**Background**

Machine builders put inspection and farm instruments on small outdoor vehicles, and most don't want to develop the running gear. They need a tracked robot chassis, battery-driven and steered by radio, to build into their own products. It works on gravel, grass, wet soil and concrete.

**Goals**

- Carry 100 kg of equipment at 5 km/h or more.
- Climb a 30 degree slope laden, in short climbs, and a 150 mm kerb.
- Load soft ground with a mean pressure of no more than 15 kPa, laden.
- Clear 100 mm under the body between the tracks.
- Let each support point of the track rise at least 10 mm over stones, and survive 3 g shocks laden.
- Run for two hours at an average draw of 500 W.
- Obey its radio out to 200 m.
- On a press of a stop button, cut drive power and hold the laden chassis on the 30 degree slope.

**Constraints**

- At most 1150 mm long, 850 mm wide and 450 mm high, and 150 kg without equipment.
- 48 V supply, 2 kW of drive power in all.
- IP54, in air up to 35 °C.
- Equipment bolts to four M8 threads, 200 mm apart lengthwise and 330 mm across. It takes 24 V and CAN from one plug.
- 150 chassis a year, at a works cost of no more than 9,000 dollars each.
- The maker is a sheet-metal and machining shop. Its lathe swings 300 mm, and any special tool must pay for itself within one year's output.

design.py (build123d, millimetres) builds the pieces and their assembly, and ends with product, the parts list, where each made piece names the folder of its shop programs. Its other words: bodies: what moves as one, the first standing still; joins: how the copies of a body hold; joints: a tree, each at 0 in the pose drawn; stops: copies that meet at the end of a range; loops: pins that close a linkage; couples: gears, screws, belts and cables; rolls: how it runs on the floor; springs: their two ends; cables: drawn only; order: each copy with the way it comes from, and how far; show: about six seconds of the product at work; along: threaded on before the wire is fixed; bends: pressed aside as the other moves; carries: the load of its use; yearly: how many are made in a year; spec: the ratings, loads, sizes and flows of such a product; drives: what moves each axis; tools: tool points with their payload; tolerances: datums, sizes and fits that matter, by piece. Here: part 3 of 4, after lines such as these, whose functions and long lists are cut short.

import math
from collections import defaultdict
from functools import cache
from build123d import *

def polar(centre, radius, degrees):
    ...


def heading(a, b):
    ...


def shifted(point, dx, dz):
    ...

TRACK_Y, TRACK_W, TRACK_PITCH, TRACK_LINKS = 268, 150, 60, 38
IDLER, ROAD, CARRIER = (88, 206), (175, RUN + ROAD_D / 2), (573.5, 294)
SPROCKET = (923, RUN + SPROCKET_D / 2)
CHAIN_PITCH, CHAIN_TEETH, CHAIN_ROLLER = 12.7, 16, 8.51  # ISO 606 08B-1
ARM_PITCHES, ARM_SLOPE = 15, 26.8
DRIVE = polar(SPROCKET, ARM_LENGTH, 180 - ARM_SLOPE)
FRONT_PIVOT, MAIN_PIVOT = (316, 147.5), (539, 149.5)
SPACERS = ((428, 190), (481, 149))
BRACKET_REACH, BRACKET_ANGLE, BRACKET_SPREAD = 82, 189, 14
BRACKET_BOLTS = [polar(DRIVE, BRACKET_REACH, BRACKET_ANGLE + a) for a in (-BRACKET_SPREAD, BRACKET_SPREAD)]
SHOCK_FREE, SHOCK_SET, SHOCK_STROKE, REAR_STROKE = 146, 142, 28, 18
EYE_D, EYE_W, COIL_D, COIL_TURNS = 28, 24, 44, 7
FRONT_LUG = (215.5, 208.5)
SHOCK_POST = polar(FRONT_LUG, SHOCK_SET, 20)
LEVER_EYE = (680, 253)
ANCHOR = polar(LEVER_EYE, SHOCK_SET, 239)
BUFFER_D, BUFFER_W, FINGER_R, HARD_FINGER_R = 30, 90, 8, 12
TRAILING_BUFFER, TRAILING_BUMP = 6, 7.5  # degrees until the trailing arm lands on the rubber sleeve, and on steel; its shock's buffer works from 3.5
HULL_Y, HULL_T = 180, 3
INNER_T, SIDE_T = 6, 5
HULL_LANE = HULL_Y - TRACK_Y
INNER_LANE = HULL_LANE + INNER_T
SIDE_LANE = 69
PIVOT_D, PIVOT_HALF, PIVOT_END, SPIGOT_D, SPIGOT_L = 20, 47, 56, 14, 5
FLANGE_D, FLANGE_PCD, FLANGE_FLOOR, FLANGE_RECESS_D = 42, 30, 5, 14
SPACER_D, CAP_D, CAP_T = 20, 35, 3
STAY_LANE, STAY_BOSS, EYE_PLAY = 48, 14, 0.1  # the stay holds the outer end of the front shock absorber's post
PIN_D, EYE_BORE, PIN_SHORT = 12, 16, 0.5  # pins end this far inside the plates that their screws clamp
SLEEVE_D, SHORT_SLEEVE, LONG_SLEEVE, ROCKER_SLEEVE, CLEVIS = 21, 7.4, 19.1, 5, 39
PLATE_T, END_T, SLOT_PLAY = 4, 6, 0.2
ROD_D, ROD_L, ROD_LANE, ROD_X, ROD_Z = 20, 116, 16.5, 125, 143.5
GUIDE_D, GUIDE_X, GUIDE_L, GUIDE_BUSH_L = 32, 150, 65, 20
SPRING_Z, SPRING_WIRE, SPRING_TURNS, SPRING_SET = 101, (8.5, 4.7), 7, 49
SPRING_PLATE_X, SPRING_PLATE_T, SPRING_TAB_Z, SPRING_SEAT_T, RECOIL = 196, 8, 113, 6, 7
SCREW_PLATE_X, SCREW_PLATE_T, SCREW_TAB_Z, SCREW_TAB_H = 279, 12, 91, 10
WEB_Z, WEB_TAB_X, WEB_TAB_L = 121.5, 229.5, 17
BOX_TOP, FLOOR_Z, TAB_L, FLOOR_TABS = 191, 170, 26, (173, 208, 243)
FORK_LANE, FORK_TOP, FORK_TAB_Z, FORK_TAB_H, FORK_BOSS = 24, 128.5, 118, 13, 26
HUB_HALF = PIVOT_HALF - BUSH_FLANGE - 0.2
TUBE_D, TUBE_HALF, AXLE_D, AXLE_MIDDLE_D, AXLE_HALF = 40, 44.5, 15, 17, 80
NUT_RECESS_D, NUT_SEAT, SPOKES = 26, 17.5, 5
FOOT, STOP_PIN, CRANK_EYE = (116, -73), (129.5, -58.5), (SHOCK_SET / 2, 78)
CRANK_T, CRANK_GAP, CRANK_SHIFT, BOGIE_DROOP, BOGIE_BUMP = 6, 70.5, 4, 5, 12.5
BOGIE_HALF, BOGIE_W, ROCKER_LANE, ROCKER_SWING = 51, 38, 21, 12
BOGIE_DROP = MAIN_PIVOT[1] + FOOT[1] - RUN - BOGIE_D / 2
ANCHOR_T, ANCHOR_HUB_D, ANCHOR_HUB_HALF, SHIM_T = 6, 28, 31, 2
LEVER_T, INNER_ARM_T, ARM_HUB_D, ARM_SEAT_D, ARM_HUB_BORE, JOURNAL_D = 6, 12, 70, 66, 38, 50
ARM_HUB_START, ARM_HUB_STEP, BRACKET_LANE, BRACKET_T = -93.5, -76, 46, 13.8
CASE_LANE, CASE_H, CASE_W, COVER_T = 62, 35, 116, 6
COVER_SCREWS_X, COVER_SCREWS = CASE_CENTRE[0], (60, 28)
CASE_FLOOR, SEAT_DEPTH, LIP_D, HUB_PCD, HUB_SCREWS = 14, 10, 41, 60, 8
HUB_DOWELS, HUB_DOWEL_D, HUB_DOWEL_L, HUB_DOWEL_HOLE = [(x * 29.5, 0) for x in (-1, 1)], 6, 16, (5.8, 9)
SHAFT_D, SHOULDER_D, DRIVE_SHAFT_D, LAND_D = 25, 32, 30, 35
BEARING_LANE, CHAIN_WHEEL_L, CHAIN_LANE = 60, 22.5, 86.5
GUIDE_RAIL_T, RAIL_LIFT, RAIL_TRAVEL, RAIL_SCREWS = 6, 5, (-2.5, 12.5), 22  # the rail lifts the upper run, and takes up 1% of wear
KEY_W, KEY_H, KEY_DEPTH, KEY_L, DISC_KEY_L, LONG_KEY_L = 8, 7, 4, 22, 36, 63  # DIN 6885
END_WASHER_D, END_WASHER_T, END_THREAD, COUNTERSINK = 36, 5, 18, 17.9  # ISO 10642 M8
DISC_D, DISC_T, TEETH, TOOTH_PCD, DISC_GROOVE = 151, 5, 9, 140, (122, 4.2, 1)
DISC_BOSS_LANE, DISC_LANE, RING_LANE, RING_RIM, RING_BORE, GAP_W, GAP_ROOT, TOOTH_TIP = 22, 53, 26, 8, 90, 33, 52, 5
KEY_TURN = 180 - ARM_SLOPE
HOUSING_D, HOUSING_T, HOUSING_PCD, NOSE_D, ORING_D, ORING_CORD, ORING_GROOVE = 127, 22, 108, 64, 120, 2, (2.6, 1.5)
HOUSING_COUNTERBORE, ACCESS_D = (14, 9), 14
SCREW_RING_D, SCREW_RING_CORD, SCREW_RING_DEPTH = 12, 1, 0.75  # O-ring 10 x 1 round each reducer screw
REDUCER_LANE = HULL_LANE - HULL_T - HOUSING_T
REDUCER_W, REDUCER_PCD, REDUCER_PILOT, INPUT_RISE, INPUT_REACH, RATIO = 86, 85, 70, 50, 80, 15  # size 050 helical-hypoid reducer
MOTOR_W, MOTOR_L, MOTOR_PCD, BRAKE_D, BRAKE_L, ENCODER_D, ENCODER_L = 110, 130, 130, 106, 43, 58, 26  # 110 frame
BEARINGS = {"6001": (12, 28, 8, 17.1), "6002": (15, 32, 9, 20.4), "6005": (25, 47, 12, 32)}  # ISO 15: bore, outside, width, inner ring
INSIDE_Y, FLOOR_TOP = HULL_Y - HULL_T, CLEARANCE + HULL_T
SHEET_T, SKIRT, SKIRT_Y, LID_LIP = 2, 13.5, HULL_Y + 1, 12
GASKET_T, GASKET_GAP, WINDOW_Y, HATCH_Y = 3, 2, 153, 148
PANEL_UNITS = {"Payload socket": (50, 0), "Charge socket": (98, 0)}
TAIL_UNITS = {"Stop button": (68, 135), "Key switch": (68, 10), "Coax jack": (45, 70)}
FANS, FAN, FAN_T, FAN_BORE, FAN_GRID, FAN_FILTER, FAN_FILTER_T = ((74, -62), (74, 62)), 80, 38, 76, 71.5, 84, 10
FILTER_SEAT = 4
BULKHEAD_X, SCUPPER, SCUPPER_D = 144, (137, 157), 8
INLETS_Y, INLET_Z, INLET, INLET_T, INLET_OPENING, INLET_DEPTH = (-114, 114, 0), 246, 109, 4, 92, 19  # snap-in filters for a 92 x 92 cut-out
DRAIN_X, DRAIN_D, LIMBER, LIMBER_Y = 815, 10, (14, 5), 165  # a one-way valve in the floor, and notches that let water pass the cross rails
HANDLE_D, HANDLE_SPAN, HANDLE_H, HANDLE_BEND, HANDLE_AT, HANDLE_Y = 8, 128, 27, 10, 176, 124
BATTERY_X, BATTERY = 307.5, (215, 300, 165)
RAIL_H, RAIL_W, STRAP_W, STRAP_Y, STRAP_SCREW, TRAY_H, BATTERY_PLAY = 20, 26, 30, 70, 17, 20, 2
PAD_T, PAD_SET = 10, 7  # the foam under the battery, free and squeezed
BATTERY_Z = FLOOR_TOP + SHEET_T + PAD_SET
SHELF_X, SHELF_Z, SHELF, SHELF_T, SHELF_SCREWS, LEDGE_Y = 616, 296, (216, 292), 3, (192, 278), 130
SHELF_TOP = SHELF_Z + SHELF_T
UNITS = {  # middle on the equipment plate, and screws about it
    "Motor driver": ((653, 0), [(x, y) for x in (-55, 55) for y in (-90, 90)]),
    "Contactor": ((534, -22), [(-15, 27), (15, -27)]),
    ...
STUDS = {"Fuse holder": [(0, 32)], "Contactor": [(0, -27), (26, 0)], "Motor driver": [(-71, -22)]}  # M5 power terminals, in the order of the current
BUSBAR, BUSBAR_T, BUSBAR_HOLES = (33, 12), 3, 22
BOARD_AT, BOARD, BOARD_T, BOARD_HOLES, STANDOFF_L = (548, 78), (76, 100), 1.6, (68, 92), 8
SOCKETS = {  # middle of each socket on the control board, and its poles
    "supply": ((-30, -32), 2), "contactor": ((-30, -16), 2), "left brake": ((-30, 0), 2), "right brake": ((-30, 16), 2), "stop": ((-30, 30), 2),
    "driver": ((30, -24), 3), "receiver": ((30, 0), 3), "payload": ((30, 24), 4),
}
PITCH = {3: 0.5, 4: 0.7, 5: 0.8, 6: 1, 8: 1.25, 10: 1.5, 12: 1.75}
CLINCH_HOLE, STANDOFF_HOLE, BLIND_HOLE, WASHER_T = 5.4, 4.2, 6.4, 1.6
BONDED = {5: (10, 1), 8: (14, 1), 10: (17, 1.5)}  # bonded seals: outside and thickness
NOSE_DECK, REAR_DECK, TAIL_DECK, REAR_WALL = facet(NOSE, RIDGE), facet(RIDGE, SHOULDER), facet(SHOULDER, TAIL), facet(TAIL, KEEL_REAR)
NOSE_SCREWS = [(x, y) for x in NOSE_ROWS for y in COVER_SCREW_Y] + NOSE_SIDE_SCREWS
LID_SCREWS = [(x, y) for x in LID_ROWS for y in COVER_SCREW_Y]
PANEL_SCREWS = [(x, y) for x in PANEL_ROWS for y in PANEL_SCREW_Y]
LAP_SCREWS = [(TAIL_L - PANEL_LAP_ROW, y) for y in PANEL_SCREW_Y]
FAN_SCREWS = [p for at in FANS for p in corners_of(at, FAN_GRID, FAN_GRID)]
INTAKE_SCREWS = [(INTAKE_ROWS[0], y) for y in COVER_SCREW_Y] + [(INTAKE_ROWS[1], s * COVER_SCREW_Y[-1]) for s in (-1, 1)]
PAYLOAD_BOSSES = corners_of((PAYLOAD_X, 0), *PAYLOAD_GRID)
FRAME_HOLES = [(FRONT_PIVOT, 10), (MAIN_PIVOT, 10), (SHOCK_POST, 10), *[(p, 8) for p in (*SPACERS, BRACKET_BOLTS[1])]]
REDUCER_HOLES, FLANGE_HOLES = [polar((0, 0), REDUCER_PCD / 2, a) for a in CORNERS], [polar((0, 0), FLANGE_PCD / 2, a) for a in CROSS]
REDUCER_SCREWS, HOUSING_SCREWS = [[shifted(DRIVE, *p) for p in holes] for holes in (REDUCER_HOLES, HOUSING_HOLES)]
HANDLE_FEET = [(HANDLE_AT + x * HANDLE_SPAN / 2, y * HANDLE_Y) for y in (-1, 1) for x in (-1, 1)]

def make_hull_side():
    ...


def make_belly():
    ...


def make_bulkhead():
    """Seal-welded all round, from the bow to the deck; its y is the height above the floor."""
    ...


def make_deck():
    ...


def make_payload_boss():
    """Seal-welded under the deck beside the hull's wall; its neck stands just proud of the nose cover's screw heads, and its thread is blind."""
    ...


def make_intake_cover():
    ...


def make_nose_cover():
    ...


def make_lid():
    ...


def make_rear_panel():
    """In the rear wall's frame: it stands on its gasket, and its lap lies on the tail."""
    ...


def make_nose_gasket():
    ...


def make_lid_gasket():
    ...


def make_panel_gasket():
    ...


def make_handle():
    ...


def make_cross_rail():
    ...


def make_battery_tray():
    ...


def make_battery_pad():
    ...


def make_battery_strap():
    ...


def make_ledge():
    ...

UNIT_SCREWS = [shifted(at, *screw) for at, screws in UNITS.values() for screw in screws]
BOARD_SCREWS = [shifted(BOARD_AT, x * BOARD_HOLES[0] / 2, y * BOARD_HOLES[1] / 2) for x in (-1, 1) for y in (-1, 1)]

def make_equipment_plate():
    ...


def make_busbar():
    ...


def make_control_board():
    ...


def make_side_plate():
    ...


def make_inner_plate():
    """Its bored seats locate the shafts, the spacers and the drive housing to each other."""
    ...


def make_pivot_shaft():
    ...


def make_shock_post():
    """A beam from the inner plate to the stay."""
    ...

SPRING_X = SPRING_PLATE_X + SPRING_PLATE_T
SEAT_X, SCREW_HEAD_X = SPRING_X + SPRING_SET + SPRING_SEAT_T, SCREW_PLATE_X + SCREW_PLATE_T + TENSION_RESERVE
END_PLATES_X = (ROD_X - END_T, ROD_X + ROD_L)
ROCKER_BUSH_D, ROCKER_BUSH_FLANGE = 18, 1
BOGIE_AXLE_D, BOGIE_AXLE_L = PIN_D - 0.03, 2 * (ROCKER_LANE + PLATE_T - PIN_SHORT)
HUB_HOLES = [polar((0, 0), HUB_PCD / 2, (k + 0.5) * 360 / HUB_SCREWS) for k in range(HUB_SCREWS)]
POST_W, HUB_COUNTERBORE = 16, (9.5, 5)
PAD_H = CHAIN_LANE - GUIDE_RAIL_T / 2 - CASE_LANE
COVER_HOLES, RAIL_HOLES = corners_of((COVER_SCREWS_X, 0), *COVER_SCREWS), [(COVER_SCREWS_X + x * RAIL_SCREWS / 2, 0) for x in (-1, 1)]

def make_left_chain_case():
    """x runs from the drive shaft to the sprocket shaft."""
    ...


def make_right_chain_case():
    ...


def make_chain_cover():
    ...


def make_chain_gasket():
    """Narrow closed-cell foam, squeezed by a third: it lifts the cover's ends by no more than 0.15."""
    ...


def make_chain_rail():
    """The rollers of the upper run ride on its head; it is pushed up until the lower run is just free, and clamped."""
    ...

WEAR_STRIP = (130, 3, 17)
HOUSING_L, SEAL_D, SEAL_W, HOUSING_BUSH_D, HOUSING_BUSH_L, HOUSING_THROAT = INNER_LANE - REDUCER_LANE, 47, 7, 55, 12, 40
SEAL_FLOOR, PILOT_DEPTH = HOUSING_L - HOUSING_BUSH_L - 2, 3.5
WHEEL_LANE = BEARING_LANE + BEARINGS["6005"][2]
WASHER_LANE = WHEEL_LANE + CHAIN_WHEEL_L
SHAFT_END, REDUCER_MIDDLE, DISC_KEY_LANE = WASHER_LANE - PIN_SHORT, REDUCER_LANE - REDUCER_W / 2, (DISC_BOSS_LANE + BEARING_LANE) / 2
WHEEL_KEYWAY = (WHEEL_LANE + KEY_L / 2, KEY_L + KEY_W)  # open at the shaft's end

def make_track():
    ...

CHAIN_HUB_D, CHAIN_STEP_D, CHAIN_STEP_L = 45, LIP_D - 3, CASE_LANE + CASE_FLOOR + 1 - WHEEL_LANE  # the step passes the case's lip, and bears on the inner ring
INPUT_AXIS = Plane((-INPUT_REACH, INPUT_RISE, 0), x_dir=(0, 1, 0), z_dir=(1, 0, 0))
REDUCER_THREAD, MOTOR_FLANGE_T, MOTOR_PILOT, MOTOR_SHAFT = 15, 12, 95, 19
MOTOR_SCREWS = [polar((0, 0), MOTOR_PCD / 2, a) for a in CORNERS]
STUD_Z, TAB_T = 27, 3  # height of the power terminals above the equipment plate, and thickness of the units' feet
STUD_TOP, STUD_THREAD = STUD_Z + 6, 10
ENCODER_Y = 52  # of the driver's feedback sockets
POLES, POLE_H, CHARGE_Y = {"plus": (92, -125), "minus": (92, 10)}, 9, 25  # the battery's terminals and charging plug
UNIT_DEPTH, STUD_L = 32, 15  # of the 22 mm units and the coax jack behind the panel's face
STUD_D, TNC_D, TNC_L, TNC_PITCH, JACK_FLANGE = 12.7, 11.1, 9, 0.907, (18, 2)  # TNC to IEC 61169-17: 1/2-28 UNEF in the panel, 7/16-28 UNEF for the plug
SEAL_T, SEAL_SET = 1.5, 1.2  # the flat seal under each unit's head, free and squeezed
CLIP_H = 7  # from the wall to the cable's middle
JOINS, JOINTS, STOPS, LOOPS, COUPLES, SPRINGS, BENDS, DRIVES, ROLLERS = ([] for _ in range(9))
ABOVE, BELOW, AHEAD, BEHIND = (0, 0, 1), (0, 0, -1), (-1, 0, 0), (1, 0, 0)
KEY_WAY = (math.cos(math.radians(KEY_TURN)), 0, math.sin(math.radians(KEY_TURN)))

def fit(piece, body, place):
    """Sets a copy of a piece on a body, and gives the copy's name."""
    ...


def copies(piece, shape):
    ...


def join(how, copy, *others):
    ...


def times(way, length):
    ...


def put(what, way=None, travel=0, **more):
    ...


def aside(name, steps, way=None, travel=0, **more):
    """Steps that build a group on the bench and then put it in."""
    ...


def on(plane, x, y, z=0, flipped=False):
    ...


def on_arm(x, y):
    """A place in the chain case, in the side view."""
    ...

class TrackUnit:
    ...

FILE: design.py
    def wheel_pair(self, name, piece, arm, at, tube, turn):
        """Two spoked wheels on a live axle; gives the steps that fit the axle and the inner wheel. The outer one follows the track."""
        self.hinge(name, arm, at)
        axle, steps = self.along("Wheel axle", name, at, 0), []
        for sign in (-1, 1):
            rings = self.bearing("6002", at, sign * TUBE_HALF, -sign, name, arm)
            wheel = self.along(piece, name, at, sign * TUBE_HALF, sign, turn)
            washer = self.along("Axle washer", name, at, sign * (TUBE_HALF + NUT_SEAT), sign)
            nut = self.along("Axle nut", name, at, sign * (TUBE_HALF + NUT_SEAT + 2.5), sign, 30)
            join("press", rings[1], tube)
            steps += [put(rings, self.way(sign), 50)] + [put(axle, self.outside, 170)] * (sign < 0)
            (steps if sign < 0 else self.outer_wheels).extend(put(c, self.way(sign), 45) for c in (wheel, washer, nut))
        self.wheels.append((self.body(name), wheel))
        return steps

    def frame(self):
        """The inner plate and all that stands out from it, screwed on from inside the hull, with a seal under each head."""
        plate = self.plate("Inner plate", "frame", (0, 0), HULL_LANE, INNER_T)
        posts = [self.along("Pivot shaft", "frame", p, INNER_LANE) for p in (FRONT_PIVOT, MAIN_PIVOT)] + [self.along("Shock post", "frame", SHOCK_POST, INNER_LANE)]
        posts += [self.along("Frame spacer", "frame", p, INNER_LANE) for p in SPACERS] + [self.along("Bracket spacer", "frame", BRACKET_BOLTS[1], INNER_LANE)]
        wall = HULL_LANE - HULL_T
        washers = [self.along(f"Bonded seal M{size}", "frame", p, wall, -1) for p, size in FRAME_HOLES]
        screws = [self.along(f"{'Shaft' if size == 10 else 'Frame'} screw, thread lock", "frame", p, wall - BONDED[size][1], -1) for p, size in FRAME_HOLES]
        self.spacer, self.bracket_spacer = posts[-2:]
        self.buffer = self.along("Bump stop", "frame", BRACKET_BOLTS[1], -BUFFER_W / 2)
        join("press", self.buffer, posts[-1])
        hatch = lambda x: [times(self.inside, 80), times(BEHIND, (BATTERY_X if x < BATTERY_X + BATTERY[0] / 2 else SHELF_X) - x), times(ABOVE, 300)]
        fastening = [put(copy, path=hatch(at[0])) for row in (washers, screws) for copy, (at, _) in zip(row, FRAME_HOLES)]
        return [put(plate, self.outside, 20), put(posts, self.outside, 20), *fastening, put(self.buffer, self.outside, 90)]

    def gearmotor(self):
        """Drive housing and reducer: one unit inside the hull, which six screws hold from outside. The motor follows it through the nose deck."""
        housing = self.along("Drive housing", "frame", DRIVE, REDUCER_LANE)
        bush = self.along("Housing bush", "frame", DRIVE, INNER_LANE - HOUSING_BUSH_L)
        seal = self.along("Lip seal", "frame", DRIVE, REDUCER_LANE + SEAL_FLOOR, -1)
        o_ring = self.along("Housing O-ring", "frame", DRIVE, REDUCER_LANE + HOUSING_T - ORING_GROOVE[1] / 2)
        small_rings = [self.along("Screw O-ring", "frame", p, REDUCER_LANE + SCREW_RING_DEPTH / 2) for p in REDUCER_SCREWS]
        join("press", housing, bush, seal)
        middle = self.flat(DRIVE, REDUCER_MIDDLE)
        face = middle * INPUT_AXIS.location
        drive, rotor = self.body("drive"), self.body("motor")
        reducer = [fit("Reducer case", "frame", middle), fit("Reducer wheel", drive, middle * Rot(0, 0, KEY_TURN)), fit("Reducer pinion", rotor, face)]
        motor = [fit("Motor stator", "frame", face), fit("Motor rotor", rotor, face), fit("Motor brake", "frame", face * Pos(0, 0, -MOTOR_L - BRAKE_L)),
                 fit("Motor encoder", "frame", face * Pos(0, 0, -MOTOR_L - BRAKE_L))]
        motor_screws = [fit("Motor screw, thread lock", "frame", face * Location((*p, -MOTOR_FLANGE_T), (180, 0, 0))) for p in MOTOR_SCREWS]
        reducer_screws = [self.along("Reducer screw, thread lock", "frame", p, REDUCER_LANE + HOUSING_T - HOUSING_COUNTERBORE[1]) for p in REDUCER_SCREWS]
        screws = [self.along("Housing screw, thread lock", "frame", p, INNER_LANE) for p in HOUSING_SCREWS]
        self.hinge("drive", "frame", DRIVE)
        JOINTS.append({"name": rotor, "type": "hinge", "on": "frame", "moves": rotor, "at": list(face.position), "axis": [1, 0, 0]})
        COUPLES.append({"follows": rotor, "drive": drive, "ratio": RATIO, "between": [reducer[2], reducer[1]], "unit": True})
        # 3.2 N m at 25 A and 3000 rpm through 15:1 at 92%; the driver's 50 A limit doubles it, and a laden skid turn on concrete takes 59 N m
        DRIVES.append({"joint": drive, "by": motor[:2], "rated": 44, "peak": 88, "speed": 1200, "brake": True})
        bench = [put(reducer), *aside(self.body("housing"), [put(housing), put(bush, self.outside, 20), put(seal, self.inside, 25), put(small_rings, self.inside, 10)], self.outside, 20),
                 put(reducer_screws, self.outside, 45), put(o_ring, self.outside, 20)]
        hatch = lambda free: [times(AHEAD, free), times(self.inside, 25), times(AHEAD, 285 - free), times(ABOVE, 300)]
        return [*aside(self.body("reducer"), bench, path=[times(self.inside, 60), times(ABOVE, 20), times(AHEAD, 400), times(ABOVE, 300)]), put(screws, self.outside, 30),
                put(motor, path=hatch(50)), put(motor_screws, path=hatch(200))]

    def front_arm(self):
        """Front arm, fork with its sprung tensioner, idler, road wheel and shock absorber."""
        arm, fork, tensioner, out, inn = "front arm", "fork", "tension screw", self.outside, self.inside
        cheeks = [self.plate("Arm cheek", arm, (0, 0), lane, PLATE_T) for lane in (-CLEVIS / 2 - PLATE_T, CLEVIS / 2)]
        floor = fit("Arm floor", self.body(arm), Location(self.point((FLOOR_TABS[1], FLOOR_Z))))
        hub = self.along("Pivot hub", arm, FRONT_PIVOT, -HUB_HALF)
        guides = [self.lengthwise("Guide sleeve", arm, GUIDE_X, lane, ROD_Z) for lane in (-ROD_LANE, ROD_LANE)]
        screw_plate = self.lengthwise("Screw plate", arm, SCREW_PLATE_X, 0, SPRING_Z)
        for cheek, guide in zip(cheeks, guides):  # MIG fillets and flare welds
            join("weld", cheek, floor, hub, guide, screw_plate)
        bushes = [self.along("Front arm bush", arm, FRONT_PIVOT, sign * HUB_HALF, sign) for sign in (-1, 1)]
        join("press", hub, *bushes)
        guide_bushes = [[self.lengthwise("Guide bush", arm, x, lane, ROD_Z) for lane in (-ROD_LANE, ROD_LANE)] for x in (GUIDE_X, GUIDE_X + GUIDE_L - GUIDE_BUSH_L)]
        for guide, *pair in zip(guides, *guide_bushes):
            join("press", guide, *pair)

        plates = [self.plate("Fork plate", fork, (0, 0), lane, PLATE_T) for lane in (-FORK_LANE - PLATE_T, FORK_LANE)]
        ends = [self.lengthwise("Fork end", fork, x, 0, ROD_Z) for x in END_PLATES_X]
        spring_plate = self.lengthwise("Spring plate", fork, SPRING_PLATE_X, 0, SPRING_Z)
        web = fit("Fork web", self.body(fork), Location(self.point((WEB_TAB_X, WEB_Z))))
        tubes = [self.along("Bearing tube", fork, p, -TUBE_HALF) for p in (IDLER, ROAD)]
        for plate in plates:
            join("weld", plate, *ends, spring_plate, web, *tubes)
        join("weld", web, spring_plate, ends[1])
        rods = [self.lengthwise("Guide rod", fork, ROD_X, lane, ROD_Z) for lane in (-ROD_LANE, ROD_LANE)]
        front, rear = END_PLATES_X[0], END_PLATES_X[1] + END_T
        rod_screws = [[self.lengthwise(piece, fork, x, lane, ROD_Z, sign) for lane in (-ROD_LANE, ROD_LANE)] for piece, x, sign in (("Pin screw, thread lock", front, -1), ("Pin bolt, thread lock", rear, 1))]

        # The screw is turned from behind the arm's leg until the seat stands RECOIL from the spring plate; a nylon patch keeps the setting.
        # The track then stands at 1050 N, over the drive's peak pull; the spring takes up the 15 mm that its path loses at full bump with 1050 N left, and yields to a stone.
        screw = self.lengthwise("Tension screw, nylon patch", tensioner, SCREW_HEAD_X, 0, SPRING_Z)
        seat = self.lengthwise("Spring seat", tensioner, SEAT_X, 0, SPRING_Z, -1)
        spring = self.lengthwise("Tension spring", tensioner, SPRING_X, 0, SPRING_Z)
        SPRINGS.append({"copy": spring, "from": [self.body(tensioner), self.point((SPRING_X + SPRING_SET, SPRING_Z))], "to": [self.body(fork), self.point((SPRING_X, SPRING_Z))]})
        turns = [t * 360 / PITCH[10] for t in (SEAT_X - SCREW_PLATE_X, RECOIL)]
        travel = [ROD_X - GUIDE_X, END_PLATES_X[1] - GUIDE_X - GUIDE_L]  # back with the spring out, forward with the track off
        JOINTS.append({"name": self.body(tensioner), "type": "screw", "on": self.body(arm), "moves": self.body(tensioner), "at": self.point((SCREW_HEAD_X, SPRING_Z)), "axis": list(AHEAD),
                       "pitch": PITCH[10], "range": turns, "holds_by": [screw, screw_plate]})
        JOINTS.append({"name": self.body(fork), "type": "slide", "on": self.body(arm), "moves": self.body(fork), "at": self.point((GUIDE_X, ROD_Z)), "axis": list(AHEAD),
                       "range": travel, "after": {self.body(tensioner): turns[0]}, "holds_by": "load"})
        for at, plate in zip(turns, (screw_plate, spring_plate)):
            self.stop(tensioner, at, seat, plate)
        for at, end in zip(travel, ends):
            self.stop(fork, at, end, guides[0])
        # The track's lugs pass the sprocket only with the fork right back, so spring, seat and screw go in after the track, under the side plate.
        self.tensioning = [*aside(self.body("tension spring"), [put(seat), put(spring, AHEAD, 60)], path=[times(BELOW, 35), times(out, 120)]),
                           put(screw, path=[times(BEHIND, 60), times(out, 40), times(BELOW, 10), times(out, 80)])]

        shock = self.shock("front shock", arm, FRONT_LUG, "frame", SHOCK_POST, kind="Front shock")
        self.sprung(arm, "frame", FRONT_PIVOT, 1, FRONT_LUG, SHOCK_POST, shock)
        sleeves, pinning = self.clevis("Front shock pin", arm, FRONT_LUG, PLATE_T)
        post_sleeve = self.along("Post sleeve", "frame", SHOCK_POST, EYE_W / 2 + EYE_PLAY)
        steps = [
            *aside(self.body("arm weldment"), [put(cheeks[0]), put([floor, screw_plate], out, 10), put(cheeks[1], out, 10), put(hub, out, 100), put(guides, BELOW, 20)]),
            put(bushes[0], inn, 25), put(bushes[1], out, 25), put(guide_bushes[0], AHEAD, 25), put(guide_bushes[1], BEHIND, 25), put(rods, AHEAD, 130),
            *aside(self.body("fork weldment"), [put(plates[0]), put([*ends, spring_plate], out, 10), put(web, out, 80), put(plates[1], out, 10), put(tubes, out, 100)], BELOW, 140),
            put(rod_screws[0], AHEAD, 25), put(rod_screws[1], path=[times(BEHIND, 18), times(out, 40)]),
            *self.wheel_pair("idler", "Idler wheel", fork, IDLER, tubes[0], 5.5), *self.wheel_pair("road wheel", "Road wheel", fork, ROAD, tubes[1], 1.5),
            *aside(self.body("front shock"), [put(shock), *sleeves], ABOVE, 60), *pinning]
        return [*aside(self.body("front suspension"), steps, out, 200), put(post_sleeve, out, 50)]

    def clevis(self, piece, body, at, t):
        """A shock absorber's eye between plates of thickness t; gives the steps that sleeve the eye, and those that pin and clamp it."""
        pin = self.along(piece, body, at, PIN_SHORT - CLEVIS / 2 - t)
        sleeves = [put(self.along("Eye sleeve", body, at, sign * CLEVIS / 2, -sign), self.way(sign), 20) for sign in (-1, 1)]
        screws = [put(self.along("Flanged screw, thread lock", body, at, sign * (CLEVIS / 2 + t), sign), self.way(sign), 20) for sign in (-1, 1)]
        return sleeves, [put(pin, self.outside, 60), *screws]

    def bogie(self, end, hand, foot, stop_pin):
        """A rocker with its two wheels; gives the steps that build it."""
        rocker, out, inn = f"{end} rocker", self.outside, self.inside
        plates = [self.plate("Rocker plate", rocker, foot, lane, PLATE_T, hand=hand) for lane in (-ROCKER_LANE - PLATE_T, ROCKER_LANE)]
        bushes = [self.along("Rocker bush", rocker, foot, sign * (ROCKER_LANE + PLATE_T), sign) for sign in (-1, 1)]
        for plate, bush in zip(plates, bushes):
            join("press", plate, bush)
        self.hinge(rocker, f"{end} bogie arm", foot, range=[-ROCKER_SWING, ROCKER_SWING], holds_by="load")
        for at in (-ROCKER_SWING, ROCKER_SWING):
            self.stop(rocker, at, plates[1], stop_pin)
        steps, screws = [put(plates[0]), put(bushes[0], inn, 10)], {-1: [], 1: []}
        for k, x in enumerate((-BOGIE_HALF, BOGIE_HALF)):
            at, name = shifted(foot, x, -BOGIE_DROP), f"bogie wheel {k + 2 + hand}"
            self.hinge(name, rocker, at)
            wheel = self.along("Bogie wheel", name, at, -BOGIE_W / 2)
            axle = self.along("Bogie axle", rocker, at, -BOGIE_AXLE_L / 2)
            spacer = self.along("Bearing spacer", rocker, at, BEARINGS["6001"][2] - BOGIE_W / 2)
            bearings = [self.bearing("6001", at, sign * BOGIE_W / 2, -sign, rocker, name) for sign in (-1, 1)]
            rings = [self.along("Shim ring", rocker, at, sign * BOGIE_W / 2, sign) for sign in (-1, 1)]
            join("press", wheel, bearings[0][1], bearings[1][1])
            for sign in screws:
                screws[sign].append(self.along("Flanged screw, thread lock", rocker, at, sign * (ROCKER_LANE + PLATE_T), sign))
            steps += aside(self.body(name), [put(wheel), put(bearings[0], inn, 15), put(axle, out, 60), put(spacer, out, 50), put(bearings[1], out, 20), put(rings[0], inn, 10), put(rings[1], out, 10)], out, 20)
            self.wheels.append((self.body(name), wheel))
        return steps + [put(screws[-1], inn, 25), put(plates[1], out, 10), put(bushes[1], out, 10), put(screws[1], out, 25)]

    def bogies(self):
        """Two like bogie arms, set off against each other on one pivot; gives the steps that stack their inner halves on the shaft, and those that close them."""
        out, inn, inner, middle, outer, eyes, outer_plates = self.outside, self.inside, [], [], [], [], []
        for end, hand in (("front", -1), ("rear", 1)):
            arm, shift = f"{end} bogie arm", hand * CRANK_SHIFT
            foot, stop, eye = [shifted(MAIN_PIVOT, hand * x, z) for x, z in (FOOT, STOP_PIN, CRANK_EYE)]
            halves = []
            for sign in (-1, 1):
                face = shift + sign * (CRANK_GAP / 2 + CRANK_T)
                plate = self.plate("Bogie crank", arm, MAIN_PIVOT, min(face, face - sign * CRANK_T), CRANK_T, hand=hand)
                bush = self.along("Crank bush", arm, MAIN_PIVOT, face, sign)
                join("press", plate, bush)
                washer = self.along("Plain washer", arm, stop, face, sign)
                screws = [self.along("Flanged screw, thread lock", arm, p, face, sign) for p in (foot, eye)] + [self.along("Stop bolt, thread lock", arm, stop, face + sign * WASHER_T, sign)]
                halves.append((plate, [put(plate), put(bush, self.way(sign), 10)], [put(washer, self.way(sign), 10), put(screws, self.way(sign), 20)]))
            posts = [self.along("Crank pin", arm, p, shift - CRANK_GAP / 2) for p in (foot, eye)] + [self.along("Stop pin", arm, stop, shift - CRANK_GAP / 2 - CRANK_T)]
            wide = shift + hand * CRANK_GAP / 2
            shims = [self.along("Short sleeve", arm, p, wide, -hand) for p in (foot, eye)]
            sleeves = [self.along("Long sleeve", arm, eye, sign * (EYE_W / 2 + EYE_PLAY), sign) for sign in (-1, 1)]
            collars = [self.along("Rocker sleeve", arm, foot, sign * (ROCKER_LANE + PLATE_T + ROCKER_BUSH_FLANGE + EYE_PLAY), sign) for sign in (-1, 1)]
            inner += aside(self.body(arm), [*halves[0][1], put(posts, out, 10), *halves[0][2]], out, 130) + [put(shims, out, 90)] * (hand < 0)
            middle += [put(collars[0], out, 90), *aside(self.body(f"{end} bogie"), self.bogie(end, hand, foot, posts[2]), out, 90), put(collars[1], out, 30), put(sleeves[0], out, 90)]
            outer += [put(sleeves[1], out, 40)] + [put(shims, out, 20)] * (hand > 0) + aside(self.body(f"{end} outer crank"), halves[1][1], out, 60) + halves[1][2]
            eyes.append(eye)
            outer_plates.append(halves[1][0])
        shock = self.shock("middle shock", "front bogie arm", eyes[0], "rear bogie arm", eyes[1])
        # Each range holds with the other arm at rest; while one arm rises, the other may drop until it lies on the frame spacer
        self.sprung("front bogie arm", "frame", MAIN_PIVOT, 1, eyes[0], eyes[1], shock, (BOGIE_BUMP, outer_plates[0], self.spacer), after={self.body("rear bogie arm"): 0})
        self.sprung("rear bogie arm", "frame", MAIN_PIVOT, -1, eyes[1], eyes[0], shock, (BOGIE_BUMP, outer_plates[1], self.buffer), after={self.body("front bogie arm"): 0})
        return inner + middle, [put(shock, out, 70)] + outer

    def trailing_arm(self):
        """The welded hub with its levers and carrier wheels, the rear shock absorber and its anchor: pinned together on the bench, and slid on as one."""
        arm, out, inn = "trailing arm", self.outside, self.inside
        hub = self.along("Arm hub", arm, DRIVE, 0, turn=-ARM_SLOPE)
        levers = [self.plate("Carrier lever", arm, DRIVE, lane, LEVER_T) for lane in (-CLEVIS / 2 - LEVER_T, CLEVIS / 2)]
        inner_arm = self.along(f"{self.side.capitalize()} inner arm", arm, DRIVE, -CASE_LANE - INNER_ARM_T, turn=-ARM_SLOPE)
        tube = self.along("Carrier tube", arm, CARRIER, -TUBE_HALF, turn=-90 - TRAILING_BUMP)
        dowels = [self.along("Hub dowel", arm, on_arm(*p), CASE_LANE - HUB_DOWEL_L / 2) for p in HUB_DOWELS]
        join("weld", hub, *levers, inner_arm)  # MAG; the weldment is stress-relieved at 600 C, and all its fits are cut after that
        join("weld", tube, *levers)
        join("press", hub, *dowels)
        anchors = [self.plate("Anchor plate", "frame", MAIN_PIVOT, lane, ANCHOR_T) for lane in (-CLEVIS / 2 - ANCHOR_T, CLEVIS / 2)]
        anchor_hub = self.along("Anchor hub", "frame", MAIN_PIVOT, -ANCHOR_HUB_HALF)
        join("weld", anchor_hub, *anchors)

        # The spring holds 44 N m as drawn and 97 N m where its buffer begins, 330 N m at the steel stop; laden, the drive's peak in reverse lifts the arm 1.5 degrees
        shock = self.shock("rear shock", arm, LEVER_EYE, "frame", ANCHOR, kind="Rear shock")
        self.sprung(arm, "frame", DRIVE, -1, LEVER_EYE, ANCHOR, shock, bump=(TRAILING_BUMP, inner_arm, self.bracket_spacer))
        BENDS.extend([self.buffer, lever] for lever in levers)
        upper, lower = self.clevis("Shock pin", arm, LEVER_EYE, LEVER_T), self.clevis("Shock pin", "frame", ANCHOR, ANCHOR_T)
        x, z = polar((0, 0), 1, heading(LEVER_EYE, ANCHOR))
        downward = (x, 0, z)
        bench = [*aside(self.body("hub weldment"), [put(hub), put(levers[1], inn, 130), put(levers[0], inn, 90), put(tube, out, 100), put(inner_arm, inn, 40)]), put(dowels, out, 20),
                 *self.wheel_pair("carrier", "Carrier wheel", arm, CARRIER, tube, 47), *aside(self.body("rear shock"), [put(shock), *upper[0], *lower[0]], downward, 60), *upper[1],
                 *aside(self.body("shock anchor"), [put(anchor_hub), put(anchors[0], inn, 20), put(anchors[1], out, 20)], downward, 60), *lower[1]]
        return aside(self.body("trailing arm"), bench, out, 200)

    def keys(self, piece, body, at, lane):
        """Two keys, opposite each other."""
        return [self.along(piece, body, at, lane, turn=KEY_TURN + a) for a in (0, 180)]

    def end_clamp(self, body, at, lane, sign):
        """The steps that screw a washer on a shaft's end."""
        parts = [self.along(piece, body, at, sign * (lane + rise), sign) for piece, rise in (("End washer", 0), ("End screw, thread lock", END_WASHER_T))]
        return [put(part, self.way(sign), 25) for part in parts]

    def sprocket(self):
        """Sprocket and drive shaft, both pushed in from outside."""
        out, inn, turn = self.outside, self.inside, KEY_TURN
        self.hinge("sprocket", "trailing arm", SPROCKET)
        shafts = [self.along("Drive shaft", "drive", DRIVE, 0, turn=turn), self.along("Sprocket shaft", "sprocket", SPROCKET, 0, turn=turn)]
        long_key = self.along("Reducer key", "drive", DRIVE, REDUCER_MIDDLE, turn=turn)
        keys = list(zip(*[self.keys("Disc key", "sprocket", SPROCKET, sign * DISC_KEY_LANE) for sign in (-1, 1)]))
        halves, self.rings = [], []
        for sign in (-1, 1):
            disc, ring = self.along("Sprocket disc", "sprocket", SPROCKET, 0, sign, turn), self.along("Sprocket ring", "sprocket", SPROCKET, sign * RING_LANE, sign, turn)
            screws = [self.along("Sprocket screw, thread lock", "sprocket", polar(SPROCKET, TOOTH_PCD / 2, turn + k * 360 / TEETH), sign * (DISC_LANE + DISC_T), sign) for k in range(TEETH)]
            halves += aside(self.body(f"sprocket half {len(self.rings) + 1}"), [put(ring), put(disc, self.way(sign), 40), put(screws, self.way(sign), 15)], self.way(sign), 90)
            self.rings.append(ring)
        bearing = self.bearing("6005", SPROCKET, -BEARING_LANE, -1, "sprocket", "trailing arm")
        bench = [put(shafts[1]), put(keys[0], KEY_WAY, 15), put(keys[1], times(KEY_WAY, -1), 15), *halves, put(bearing, inn, 20), *self.end_clamp("sprocket", SPROCKET, WHEEL_LANE, -1)]
        return [*aside(self.body("sprocket"), bench, out, 180), *aside(self.body("drive shaft"), [put(shafts[0]), put(long_key, KEY_WAY, 15)], out, 310)]

    def side_plate(self):
        """Pivot flanges, post stay, rear bracket and side plate; a dowel and the spigots of spacers and cap put the bracket's bush on the drive axis."""
        out, inn, face = self.outside, self.inside, SIDE_LANE + SIDE_T
        flanges = [self.along("Pivot flange", "frame", p, PIVOT_HALF) for p in (FRONT_PIVOT, MAIN_PIVOT)]
        flange_screw = self.along("Flange screw, thread lock", "frame", FRONT_PIVOT, PIVOT_END + FLANGE_FLOOR)
        stay = self.plate("Post stay", "frame", (0, 0), STAY_LANE, PLATE_T)
        stay_screw = self.along("Flanged screw, thread lock", "frame", SHOCK_POST, STAY_LANE + PLATE_T)
        bracket = self.along("Rear bracket", "frame", DRIVE, BRACKET_LANE, turn=BRACKET_ANGLE)
        bush = self.along("Bracket bush", "frame", DRIVE, BRACKET_LANE + BRACKET_T)
        dowel = self.along("Bracket dowel", "frame", BRACKET_BOLTS[0], face - PIN_SHORT, -1)
        join("press", bracket, bush, dowel)
        plate = self.plate("Side plate", "frame", (0, 0), SIDE_LANE, SIDE_T)
        bolt, nut = self.along("Bracket bolt, thread lock", "frame", BRACKET_BOLTS[0], face), self.along("Bracket nut", "frame", BRACKET_BOLTS[0], BRACKET_LANE, -1)
        washers = [self.along("Spacer washer", "frame", p, face) for p in SPACERS] + [self.along("Pivot cap", "frame", MAIN_PIVOT, face + CAP_T, -1)]
        screws = [self.along("Side plate screw, thread lock", "frame", shifted(FRONT_PIVOT, *p), face) for p in FLANGE_HOLES]
        screws += [self.along("Spacer bolt, thread lock", "frame", p, face + WASHER_T) for p in SPACERS]
        screws += [self.along("Spigot bolt, thread lock", "frame", BRACKET_BOLTS[1], face), self.along("Pivot screw, thread lock", "frame", MAIN_PIVOT, face + CAP_T)]
        bench = [put(bracket), put([bush, dowel], out, 30), put(plate, out, 20), put(bolt, out, 55), put(nut, inn, 20)]
        return [put(flanges, out, 30), put(flange_screw, out, 30), put(stay, out, 35), put(stay_screw, out, 20), *aside(self.body("side plate"), bench, out, 70), put(washers, out, 20), put(screws, out, 55)]

    def chain_drive(self):
        """Chain case, greased chain with its rail, and cover; then the track, its tension spring, and the outer wheels that shut it in."""
        arm, out, inn = "trailing arm", self.outside, self.inside
        shafts, rim = list(zip((DRIVE, SPROCKET), ("drive", "sprocket"))), CASE_LANE + CASE_H
        case = self.along(f"{self.side.capitalize()} chain case", arm, DRIVE, CASE_LANE, turn=-ARM_SLOPE)
        bearings = [self.bearing("6005", at, BEARING_LANE, 1, body, arm) for at, body in shafts]
        join("press", case, bearings[0][1], bearings[1][1])
        strip, gasket, chain, rail = [self.plate(piece, arm, DRIVE, lane, t, -ARM_SLOPE) for piece, lane, t in (
            ("Wear strip", CHAIN_LANE - WEAR_STRIP[2] / 2, WEAR_STRIP[2]), ("Chain gasket", rim - GASKET_GAP, GASKET_T), ("Chain", CHAIN_LANE, 0), ("Chain rail", CASE_LANE + PAD_H, GUIDE_RAIL_T))]
        join("glue", case, strip, gasket)  # self-adhesive
        hub_screws = [self.along("Hub screw, thread lock", arm, on_arm(*p), CASE_LANE + CASE_FLOOR - HUB_COUNTERBORE[1]) for p in HUB_HOLES]
        keys = [key for at, body in shafts for key in self.keys("Key", body, at, WHEEL_KEYWAY[0])]
        wheels = [self.along("Chain wheel", body, at, WHEEL_LANE, turn=KEY_TURN) for at, body in shafts]
        clamps = [step for at, body in shafts for step in self.end_clamp(body, at, WASHER_LANE, 1)]
        rail_washers, rail_screws = [[self.along(piece, arm, on_arm(*p), CHAIN_LANE + GUIDE_RAIL_T / 2 + rise) for p in RAIL_HOLES] for piece, rise in (("Spacer washer", 0), ("Rail bolt, thread lock", WASHER_T))]
        cover = self.plate("Chain cover", arm, on_arm(COVER_SCREWS_X, 0), rim, COVER_T, self.s * ARM_SLOPE, -self.s)
        screws = [self.along("Case screw, thread lock", arm, on_arm(*p), rim + COVER_T) for p in COVER_HOLES]
        COUPLES.append({"follows": self.body("sprocket"), "drive": self.body("drive"), "between": wheels[::-1], "belt": chain})
        COUPLES.extend({"follows": joint, "drive": self.body("sprocket"), "between": [wheel, self.rings[k % 2]], "belt": self.track} for k, (joint, wheel) in enumerate(self.wheels))
        ROLLERS.append([self.body("sprocket"), self.rings[1]])
        lowered = polar((0, 0), RAIL_TRAVEL[0], 90 - ARM_SLOPE)
        return [*aside(self.body("chain case"), [put(case), put(bearings[0], inn, 20), put(bearings[1], inn, 20), put(strip, out, 25)], out, 50), put(hub_screws, out, 50), put(keys, out, 30),
                *aside(self.body("chain"), [put(wheels), put(chain, in_place="wound")], out, 35), *clamps,
                put(rail, path=[[lowered[0], 0, lowered[1]], times(out, 25)]), put(rail_washers, out, 15), put(rail_screws, out, 30),
                put(gasket, out, 10), put(cover, out, 10), put(screws, out, 30), put(self.track, in_place="wound"), *self.tensioning, *self.outer_wheels]

    def steps(self):
        front = self.frame() + self.gearmotor() + self.front_arm()
        stacking, closing = self.bogies()
        return front + stacking + self.trailing_arm() + closing + self.sprocket() + self.side_plate() + self.chain_drive()

RAILS_X = [(BATTERY_X + way * (BATTERY[0] / 2 + BATTERY_PLAY), way) for way in (-1, 1)]
SHELF_HOLES = [(SHELF_X + x * SHELF_SCREWS[0] / 2, y * SHELF_SCREWS[1] / 2) for y in (-1, 1) for x in (-1, 1)]
FLOOR_CLIPS_X, WALL_CLIPS_X, WALL_RUN_Z = (560, 680), (590, 700), 329


def blind_nuts(sheet, plane, places):
    """The step that presses closed nuts into the back of a sheet, so that no screw hole opens into the hull."""
    nuts = [fit("Blind nut", "frame", on(plane, *p, -HULL_T, True)) for p in places]
    join("press", sheet, *nuts)  # clinched: the sheet flows into a knurl and an undercut, which aren't drawn
    return put(nuts, tuple(-plane.z_dir), 4)


def hull_steps():
    """The sheets get their nuts; the hull is MIG welded all round in a jig, then powder coated."""
    belly, deck = fit("Belly", "frame", Location()), fit("Deck", "frame", Location())
    sides = [fit("Hull side", "frame", Plane.XZ.offset(y).location) for y in (INSIDE_Y, -HULL_Y)]
    rails = [fit("Cross rail", "frame", Location((x, 0, FLOOR_TOP), (0, 0, 90 - 90 * way))) for x, way in RAILS_X]
    tray = fit("Battery tray", "frame", Location((BATTERY_X, 0, FLOOR_TOP)))
    ledges = [fit("Ledge", "frame", Location((SHELF_X, s * INSIDE_Y, SHELF_Z - HULL_T), (0, 0, 90 - 90 * s))) for s in (-1, 1)]
    bulkhead = fit("Bulkhead", "frame", Plane.YZ.offset(BULKHEAD_X).location)
    join("weld", belly, tray, deck, *rails)
    join("weld", bulkhead, belly, deck, *sides)
    for side, ledge in zip(sides, ledges):
        join("weld", side, belly, deck, ledge, *rails)
    bosses = [fit("Payload boss", "frame", on(NOSE_DECK, *p)) for p in PAYLOAD_BOSSES]
    join("weld", deck, *bosses)
    deck_nuts = [blind_nuts(deck, plane, screws) for plane, screws in ((NOSE_DECK, INTAKE_SCREWS + NOSE_SCREWS), (REAR_DECK, LID_SCREWS), (TAIL_DECK, LAP_SCREWS))]
    steps = [put(belly), blind_nuts(belly, REAR_WALL, PANEL_SCREWS), put(tray, ABOVE, 200)]
    for k, (rail, (x, way)) in enumerate(zip(rails, RAILS_X), 1):
        nuts = blind_nuts(rail, Plane.XY.offset(FLOOR_TOP + RAIL_H), [(x + way * STRAP_SCREW, y) for y in (-STRAP_Y, STRAP_Y)])
        steps += aside(f"cross rail {k}", [put(rail), nuts], ABOVE, 200)
    steps += [put(sides[0], (0, -1, 0), 20), put(sides[1], (0, 1, 0), 20), put(bulkhead, ABOVE, 200)]
    for k, (ledge, places) in enumerate(zip(ledges, (SHELF_HOLES[:2], SHELF_HOLES[2:])), 1):
        nuts = [fit("Clinch nut", "frame", on(Plane.XY, *p, SHELF_Z - HULL_T, True)) for p in places]
        join("press", ledge, *nuts)
        steps += aside(f"ledge {k}", [put(ledge), put(nuts, BELOW, 10)], ABOVE, 120)
    clips = [fit("Cable clip", "frame", Location((x, y, FLOOR_TOP))) for x in FLOOR_CLIPS_X for y in (-ENCODER_Y, CHARGE_Y, ENCODER_Y)]
    join("glue", belly, *clips)  # self-adhesive
    return [*steps, *aside("deck", [put(deck), *deck_nuts, put(bosses, tuple(-NOSE_DECK.z_dir), 15)], ABOVE, 150), put(clips, ABOVE, 300)]


def closing(name, sheet, plane, screws, cover, gasket=None):
    """Steps that screw a cover down on its gasket, against the distance rings; on the nose deck the heads are low, to stay under the payload."""
    way, steps = tuple(plane.z_dir), []
    if gasket:
        seal = fit(gasket, "frame", plane.location)
        join("glue", seal, sheet)  # self-adhesive
        steps.append(put(seal, way, 20))
    rings = [fit("Distance ring", "frame", on(plane, *p)) for p in screws]
    heads = [fit(f"{'Low' if plane is NOSE_DECK else 'Cover'} screw, thread lock", "frame", on(plane, *p, GASKET_GAP + SHEET_T)) for p in screws]
    return [*steps, put(rings, way, 10), *aside(name, cover, way, 60), put(heads, way, 20)]


def panel_units(plane, units, face, back, behind):
    """The steps that set round units in a sheet, each with its seal in front and its nut behind; behind(y) is the nut's way on from the unit's end."""
    steps, way = [], tuple(plane.z_dir)
    for name, at in units.items():
        kind, depth = ("Stud", STUD_L) if name == "Coax jack" else ("Panel", UNIT_DEPTH)
        steps += [put(fit(f"{kind} seal", "frame", on(plane, *at, face)), way, 10), put(fit(name, "frame", on(plane, *at, face + SEAL_SET)), way, 45),
                  put(fit(f"{kind} nut", "frame", on(plane, *at, back, True)), path=[times(way, -depth), *behind(at[1])])]
    return steps


def electrics_steps():
    steps = panel_units(TAIL_DECK, TAIL_UNITS, 0, -HULL_T, lambda y: [(-20, -y, 0), times(AHEAD, 130), times(ABOVE, 150)])
    steps.append(put(fit("Aerial", "frame", on(TAIL_DECK, *TAIL_UNITS["Coax jack"], SEAL_SET)), tuple(TAIL_DECK.z_dir), 20))
    for y in INLETS_Y:  # down through the intake's window, and back into the bulkhead
        inlet = fit("Inlet filter", "frame", Plane((BULKHEAD_X, y, INLET_Z), x_dir=ABOVE, z_dir=AHEAD).location)
        join("snap", inlet, "Bulkhead-1")
        steps.append(put(inlet, path=[times(AHEAD, INLET_DEPTH + 1), (-8, -y / 2, 0), times(ABOVE, 150)]))
    valve = fit("Drain valve", "frame", Location((DRAIN_X, 0, FLOOR_TOP)))
    join("snap", valve, "Belly-1")
    steps.append(put(valve, BELOW, 10))
    for k, s in enumerate((-1, 1), 1):
        clips = [fit("Cable clip", "frame", Location((x, s * INSIDE_Y, WALL_RUN_Z), (90 * s, 0, 0))) for x in WALL_CLIPS_X]
        join("glue", f"Hull side-{k}", *clips)
        steps.append(put(clips, path=[(0, -40 * s, 0), times(ABOVE, 100)]))
    shelf = fit("Equipment plate", "frame", Location((SHELF_X, 0, SHELF_Z)))
    nuts = [fit("Clinch nut", "frame", on(Plane.XY, *p, SHELF_Z, True)) for p in UNIT_SCREWS]
    standoffs = [fit("Standoff", "frame", Location((*p, SHELF_Z))) for p in BOARD_SCREWS]
    join("press", shelf, *nuts, *standoffs)
    units = [fit(name, "frame", Location((*at, SHELF_TOP))) for name, (at, _) in UNITS.items()]
    board = fit("Control board", "frame", Location((*BOARD_AT, SHELF_Z + STANDOFF_L)))
    screws = [fit("Unit screw, nylon patch", "frame", Location((*p, SHELF_TOP + TAB_T))) for p in UNIT_SCREWS] + [fit("Board screw, thread lock", "frame", Location((*p, SHELF_Z + STANDOFF_L + BOARD_T))) for p in BOARD_SCREWS]
    studs = [shifted(UNITS[name][0], *at) for name, places in STUDS.items() for at in places]
    bars = [fit("Busbar", "frame", Location((*polar(a, BUSBAR_HOLES / 2, heading(a, b)), SHELF_TOP + STUD_TOP), heading(a, b))) for a, b in zip(studs[::2], studs[1::2])]
    screws += [fit("Sheet screw, thread lock", "frame", Location((*p, SHELF_TOP + STUD_TOP + BUSBAR_T))) for p in studs]
    steps += aside("equipment", [put(shelf), put(nuts + standoffs, BELOW, 15), put(units + [board], ABOVE, 20), put(bars, ABOVE, 30), put(screws, ABOVE, 70)], ABOVE, 120)
    steps.append(put([fit("Unit screw, nylon patch", "frame", Location((*p, SHELF_TOP))) for p in SHELF_HOLES], ABOVE, 110))

    straps = [fit("Battery strap", "frame", Location((BATTERY_X, y, FLOOR_TOP + RAIL_H))) for y in (-STRAP_Y, STRAP_Y)]
    pad = fit("Battery pad", "frame", Location((BATTERY_X, 0, BATTERY_Z - PAD_SET)))
    join("glue", pad, "Battery tray-1")  # self-adhesive
    steps += [put(pad, ABOVE, 280), put(fit("Battery", "frame", Location((BATTERY_X, 0, BATTERY_Z))), ABOVE, 280), put(straps, ABOVE, 260),
              put([fit("Sheet screw, thread lock", "frame", Location((x + way * STRAP_SCREW, y, FLOOR_TOP + RAIL_H + SHEET_T))) for x, way in RAILS_X for y in (-STRAP_Y, STRAP_Y)], ABOVE, 270)]

    face, out, inn = GASKET_GAP + SHEET_T, tuple(REAR_WALL.z_dir), tuple(-REAR_WALL.z_dir)
    panel = [put(fit("Rear panel", "frame", REAR_WALL.location)), *panel_units(REAR_WALL, PANEL_UNITS, face, GASKET_GAP, lambda y: []),
             put([fit("Fan filter", "frame", on(REAR_WALL, *at, face)) for at in FANS], out, 15),
             put([fit("Fan screw", "frame", on(REAR_WALL, *p, face + FILTER_SEAT)) for p in FAN_SCREWS], out, 65),
             put([fit("Fan", "frame", on(REAR_WALL, *at, GASKET_GAP, True)) for at in FANS], inn, 50),
             put([fit("Fan nut", "frame", on(REAR_WALL, *p, GASKET_GAP - FAN_T, True)) for p in FAN_SCREWS], inn, 15)]
    steps += closing("rear panel", "Belly-1", REAR_WALL, PANEL_SCREWS, panel, "Panel gasket")
    steps.append(put([fit("Sheet screw, thread lock", "frame", on(TAIL_DECK, *p, SHEET_T)) for p in LAP_SCREWS], tuple(TAIL_DECK.z_dir), 20))
    steps += closing("nose cover", "Deck-1", NOSE_DECK, NOSE_SCREWS, [put(fit("Nose cover", "frame", on(NOSE_DECK, 0, 0, GASKET_GAP)))], "Nose gasket")
    steps += closing("intake cover", "Deck-1", NOSE_DECK, INTAKE_SCREWS, [put(fit("Intake cover", "frame", on(NOSE_DECK, 0, 0, GASKET_GAP)))])
    lid = [put(fit("Lid", "frame", on(REAR_DECK, 0, 0, GASKET_GAP))),
           put([fit("Handle", "frame", on(REAR_DECK, HANDLE_AT, y, GASKET_GAP + SHEET_T)) for y in (-HANDLE_Y, HANDLE_Y)], tuple(REAR_DECK.z_dir), 10),
           put([fit("Bonded seal M5", "frame", on(REAR_DECK, *p, GASKET_GAP, True)) for p in HANDLE_FEET], tuple(-REAR_DECK.z_dir), 10),
           put([fit("Sheet screw, thread lock", "frame", on(REAR_DECK, *p, GASKET_GAP - BONDED[5][1], True)) for p in HANDLE_FEET], tuple(-REAR_DECK.z_dir), 20)]
    return steps + closing("lid", "Deck-1", REAR_DECK, LID_SCREWS, lid, "Lid gasket")


ORDER = hull_steps() + TrackUnit("left", -1).steps() + TrackUnit("right", 1).steps() + electrics_steps()


# ---------------------------------------------------------------- wiring
def cable(d, colour, *corners):
    """A cable in the hull, laid in straight runs with bends of a little over three diameters."""
    corners = [Vector(c) for c in corners]
    ways = [(b - a).normalized() for a, b in zip(corners, corners[1:])]
    stations = [(corners[0], ways[0])]
    for corner, before, after in zip(corners[1:], ways, ways[1:]):
        reach = 3.15 * d * math.tan(math.radians(before.get_angle(after) / 2))
        stations += [(corner - before * reach, before), (corner + after * reach, after)]
    stations.append((corners[-1], ways[-1]))
    return {"d": d, "finish": f"{colour} rubber", "through": [["frame", [round(c, 2) for c in at], [round(c, 4) for c in way]] for at, way in stations]}


def terminal(unit, x, y, z):
    return Vector(*shifted(UNITS[unit][0], x, y), SHELF_TOP + z)


def lead(start, *moves):
    """Corners from a terminal on, each a move from the one before."""
    return [Vector(start) + sum(map(Vector, moves[:k]), Vector()) for k in range(len(moves) + 1)]


def from_board(socket, rise):
    return lead((*shifted(BOARD_AT, *SOCKETS[socket][0]), SHELF_Z + STANDOFF_L + BOARD_T), (0, 0, rise))


def from_pole(pole):
    return lead((*shifted((BATTERY_X, 0), *POLES[pole]), BATTERY_Z + BATTERY[2] + POLE_H), (0, 0, SHELF_TOP + STUD_Z - BATTERY_Z - BATTERY[2] - POLE_H))


def to_unit(unit, beside=0, straight=16):
    """The last two corners of a cable that ends in the back of a round unit."""
    plane, (x, y), face = (TAIL_DECK, TAIL_UNITS[unit], 0) if unit in TAIL_UNITS else (REAR_WALL, PANEL_UNITS[unit], GASKET_GAP + SHEET_T)
    back = face + SEAL_SET - (STUD_L if unit == "Coax jack" else UNIT_DEPTH)
    return [plane.from_local_coords((x + beside, y, z)) for z in (back - straight, back)]


def to_fan(at):
    return [REAR_WALL.from_local_coords((at[0] - FAN / 2 - rise, at[1], GASKET_GAP - FAN_T / 2)) for rise in (14, 0)]


def wiring():
    motor_x, motor_y, motor_z = DRIVE[0] - INPUT_REACH, TRACK_Y + REDUCER_MIDDLE, DRIVE[1] + INPUT_RISE
    brake = lambda s, out: lead((motor_x - MOTOR_L - BRAKE_L / 2, s * (motor_y - BRAKE_D / 2), motor_z), (0, -s * out, 0))[::-1]
    wall = lambda s, *xs: [(x, s * (INSIDE_Y - CLIP_H), WALL_RUN_Z) for x in xs]
    floor = lambda y, *xs: [(x, y, FLOOR_TOP + CLIP_H) for x in xs]
    cables = [
        cable(7.5, "red", *from_pole("plus"), terminal("Fuse holder", -17, -18, STUD_Z)),
        cable(7.5, "black", *from_pole("minus"), terminal("Motor driver", -77, 10, STUD_Z)),
        cable(2.4, "red", *lead(terminal("Fuse holder", 16, -18, STUD_Z), (15, 0, 0)), *wall(-1, 565, 780), (800, -60, 286), *to_unit("Key switch", 4)),
        cable(2.4, "red", *lead(terminal("Converter", 38, -5, 18), (82, 0, 0), (18, 70, -23)), *to_unit("Key switch", -4)),
        cable(2.4, "black", *lead(terminal("Converter", 38, 6, 18), (12, 0, 0), (0, 18, 0), (-137, 0, 0), (0, 0, 28), (0, 101, 0)), *lead(terminal("Motor driver", -71, 10, STUD_TOP), (0, 0, 13))[::-1]),
        cable(5, "grey", *lead(terminal("Converter", -25, 0, 27), (0, 0, 36)), *from_board("supply", 53)[::-1]),
        cable(4, "grey", *from_board("contactor", 63), *lead(terminal("Contactor", -10, 0, 55), (0, 0, 18))[::-1]),
        cable(4, "grey", *lead(from_board("left brake", 26)[0], (0, 0, 26), (-26, 0, 0), (0, 0, -50)), *brake(-1, 28)),
        cable(4, "grey", *lead(from_board("right brake", 26)[0], (0, 0, 26), (-34, 0, 0), (0, 0, -45), (0, -59, -40)), *brake(1, 38)),
        cable(4, "yellow", *from_board("stop", 24), *wall(1, 545, 780), (790, 170, 284), *to_unit("Stop button")),
        cable(4, "green", *from_board("driver", 60), *lead(terminal("Motor driver", -47, 54, 53), (0, 0, 13.6))[::-1]),
        cable(4, "grey", *lead(from_board("receiver", 22)[0], (0, 0, 22), (8, 18, 0)), *lead(terminal("Receiver", -15, 0, 19), (0, 0, 14))[::-1]),
        cable(6, "black", *lead(from_board("payload", 42)[0], (0, 0, 42), (170, 0, -9), (24, -64, -50)), *to_unit("Payload socket", straight=58)),
        cable(2.8, "black", *lead(terminal("Receiver", 26, 0, 11), (64, 0, 0)), *to_unit("Coax jack")),
        cable(6, "orange", *lead((BATTERY_X + BATTERY[0] / 2 + 8, CHARGE_Y, BATTERY_Z + 40), (45, 0, 0)), *floor(CHARGE_Y, 510, 790), *to_unit("Charge socket", straight=30)),
        cable(3.5, "grey", *lead(terminal("Converter", 10, 4, 27), (0, 0, 14), (115, 0, 0), (55, 31, -44)), *to_fan(FANS[0])),
        cable(3.5, "grey", *lead(terminal("Converter", 10, -4, 27), (0, 0, 14), (115, 0, 0), (58, 19, -56), (0, 162, -2)), *to_fan(FANS[1])),
    ]
    for s in (-1, 1):
        phases, signals = terminal("Motor driver", 71, s * 22, 22), terminal("Motor driver", 69, s * ENCODER_Y, 34)
        cables.append(cable(9, "orange", *lead(phases, (36, 0, 0), (0, 0, motor_z - phases.Z), (-160, 0, 0), (0, s * (motor_y - MOTOR_W / 2) - phases.Y, 0))))
        encoder = lead((motor_x - MOTOR_L - BRAKE_L - ENCODER_L / 2, s * (motor_y - ENCODER_D / 2), motor_z), (0, signals.Y - s * (motor_y - ENCODER_D / 2), 0), (0, 0, FLOOR_TOP + CLIP_H - motor_z))
        cables.append(cable(5, "grey", *lead(signals, (23, 0, 0), (0, 0, encoder[-1].Z - signals.Z)), *encoder[::-1]))
    return cables


def made(name, material, finish, **more):
    return {name: {"folder": name.lower().replace(" ", "_"), "material": material, "finish": finish, **more}}


def bought(name, what, finish=None, material=None, grams=None, **more):
    return {name: {key: value for key, value in {"bought": what, "finish": finish, "material": material, "grams": grams, **more}.items() if value}}


def driving(degrees, seconds, lifted=None):
    stations = dict.fromkeys(("front arm", "front bogie arm", "front rocker", "rear bogie arm", "rear rocker", "trailing arm"), 0)
    return {"move": {f"{side} {joint}": value for side in ("left", "right") for joint, value in {"drive": degrees, **stations, **(lifted or {})}.items()}, "seconds": seconds}


def thread(male, d, start, end, pitch=None):
    return {"male": male, "d": d, "pitch": pitch or PITCH[d], "from": list(start), "to": list(end)}


def stud_threads(unit):
    return [thread(False, 5, (*at, STUD_TOP), (*at, STUD_TOP - STUD_THREAD)) for at in STUDS[unit]]


STEEL, ALUMINIUM, FREE_CUTTING = "mild steel S235", "aluminium 6061-T6", "free-cutting steel 11SMnPb30"
HULL_GREY, SILVER, ZINC, NICKEL, BRONZE, BLACK = "#555553 paint", "#d4d4d6 paint", "zinc steel", "nickel", "#75655a paint", "#1c1c1c paint"
FRONT_SHOCK, SHOCK, REAR_SHOCK = [f"coil-over shock absorber {SHOCK_FREE} x {stroke}, hydraulic, with polyurethane buffer, spring {rate} N/mm, 85 mm free"
                                  for stroke, rate in ((SHOCK_STROKE, 90), (SHOCK_STROKE, 65), (REAR_STROKE, 90))]
CHAIN_WHEEL = (f"chain wheel 08B-1, {CHAIN_TEETH} teeth, hardened, finished by its supplier: hub turned to {CHAIN_HUB_D} x {CHAIN_WHEEL_L} with a step of {CHAIN_STEP_D} x {CHAIN_STEP_L} on its inner end, "
               f"middle of the teeth {CHAIN_LANE - WHEEL_LANE} from that end, bored {SHAFT_D} H7 with two keyways {KEY_W} JS9")
LINED = "maintenance-free, bronze back with PTFE lining"
MOTOR = "brushless motor 48 V 1 kW 3000 rpm 3.2 N m, with Hall sensors, winding thermistor, 24 V 25 W spring brake 8 N m and 1000-line encoder"
REDUCER = "helical-hypoid reducer size 050, 15:1, hollow shaft 25, for 110 motor flange"
BARREL = [thread(True, 22, (0, 0, 0), (0, 0, -14), 1.5)]
STUD = thread(True, STUD_D, (0, 0, 0), (0, 0, -14), TNC_PITCH)
TNC_JACK, TNC_PLUG = [thread(male, TNC_D, (0, 0, JACK_FLANGE[1]), (0, 0, JACK_FLANGE[1] + TNC_L + (not male)), TNC_PITCH) for male in (True, False)]

if __name__ == "__main__":
    assembly = Compound(children=[
        *copies("Belly", make_belly()),  # Belly
        *copies("Track", make_track()),  # Track
        *copies("Hull side", make_hull_side()),  # Hull side
        *copies("Deck", make_deck()),  # Deck
        *copies("Bulkhead", make_bulkhead()),  # Bulkhead
        *copies("Cross rail", make_cross_rail()),  # Cross rail
        *copies("Battery tray", make_battery_tray()),  # Battery tray
        *copies("Ledge", make_ledge()),  # Ledge
        *copies("Payload boss", make_payload_boss()),  # Payload boss
        *copies("Intake cover", make_intake_cover()),  # Intake cover
        *copies("Nose cover", make_nose_cover()),  # Nose cover
        *copies("Lid", make_lid()),  # Lid
        *copies("Rear panel", make_rear_panel()),  # Rear panel
        *copies("Inner plate", make_inner_plate()),  # Inner plate
        *copies("Nose gasket", make_nose_gasket()),  # Nose gasket
        *copies("Lid gasket", make_lid_gasket()),  # Lid gasket
        *copies("Panel gasket", make_panel_gasket()),  # Panel gasket
        *copies("Chain gasket", make_chain_gasket()),  # Chain gasket
        *copies("Battery pad", make_battery_pad()),  # Battery pad
        *copies("Handle", make_handle()),  # Handle
        *copies("Battery strap", make_battery_strap()),  # Battery strap
        *copies("Equipment plate", make_equipment_plate()),  # Equipment plate
        *copies("Busbar", make_busbar()),  # Busbar
        *copies("Control board", make_control_board()),  # Control board
        *copies("Side plate", make_side_plate()),  # Side plate
        *copies("Chain cover", make_chain_cover()),  # Chain cover
        *copies("Left chain case", make_left_chain_case()),  # Left chain case
        *copies("Right chain case", make_right_chain_case()),  # Right chain case
        *copies("Chain rail", make_chain_rail()),  # Chain rail
        *copies("Pivot shaft", make_pivot_shaft()),  # Pivot shaft
        *copies("Shock post", make_shock_post()),  # Shock post
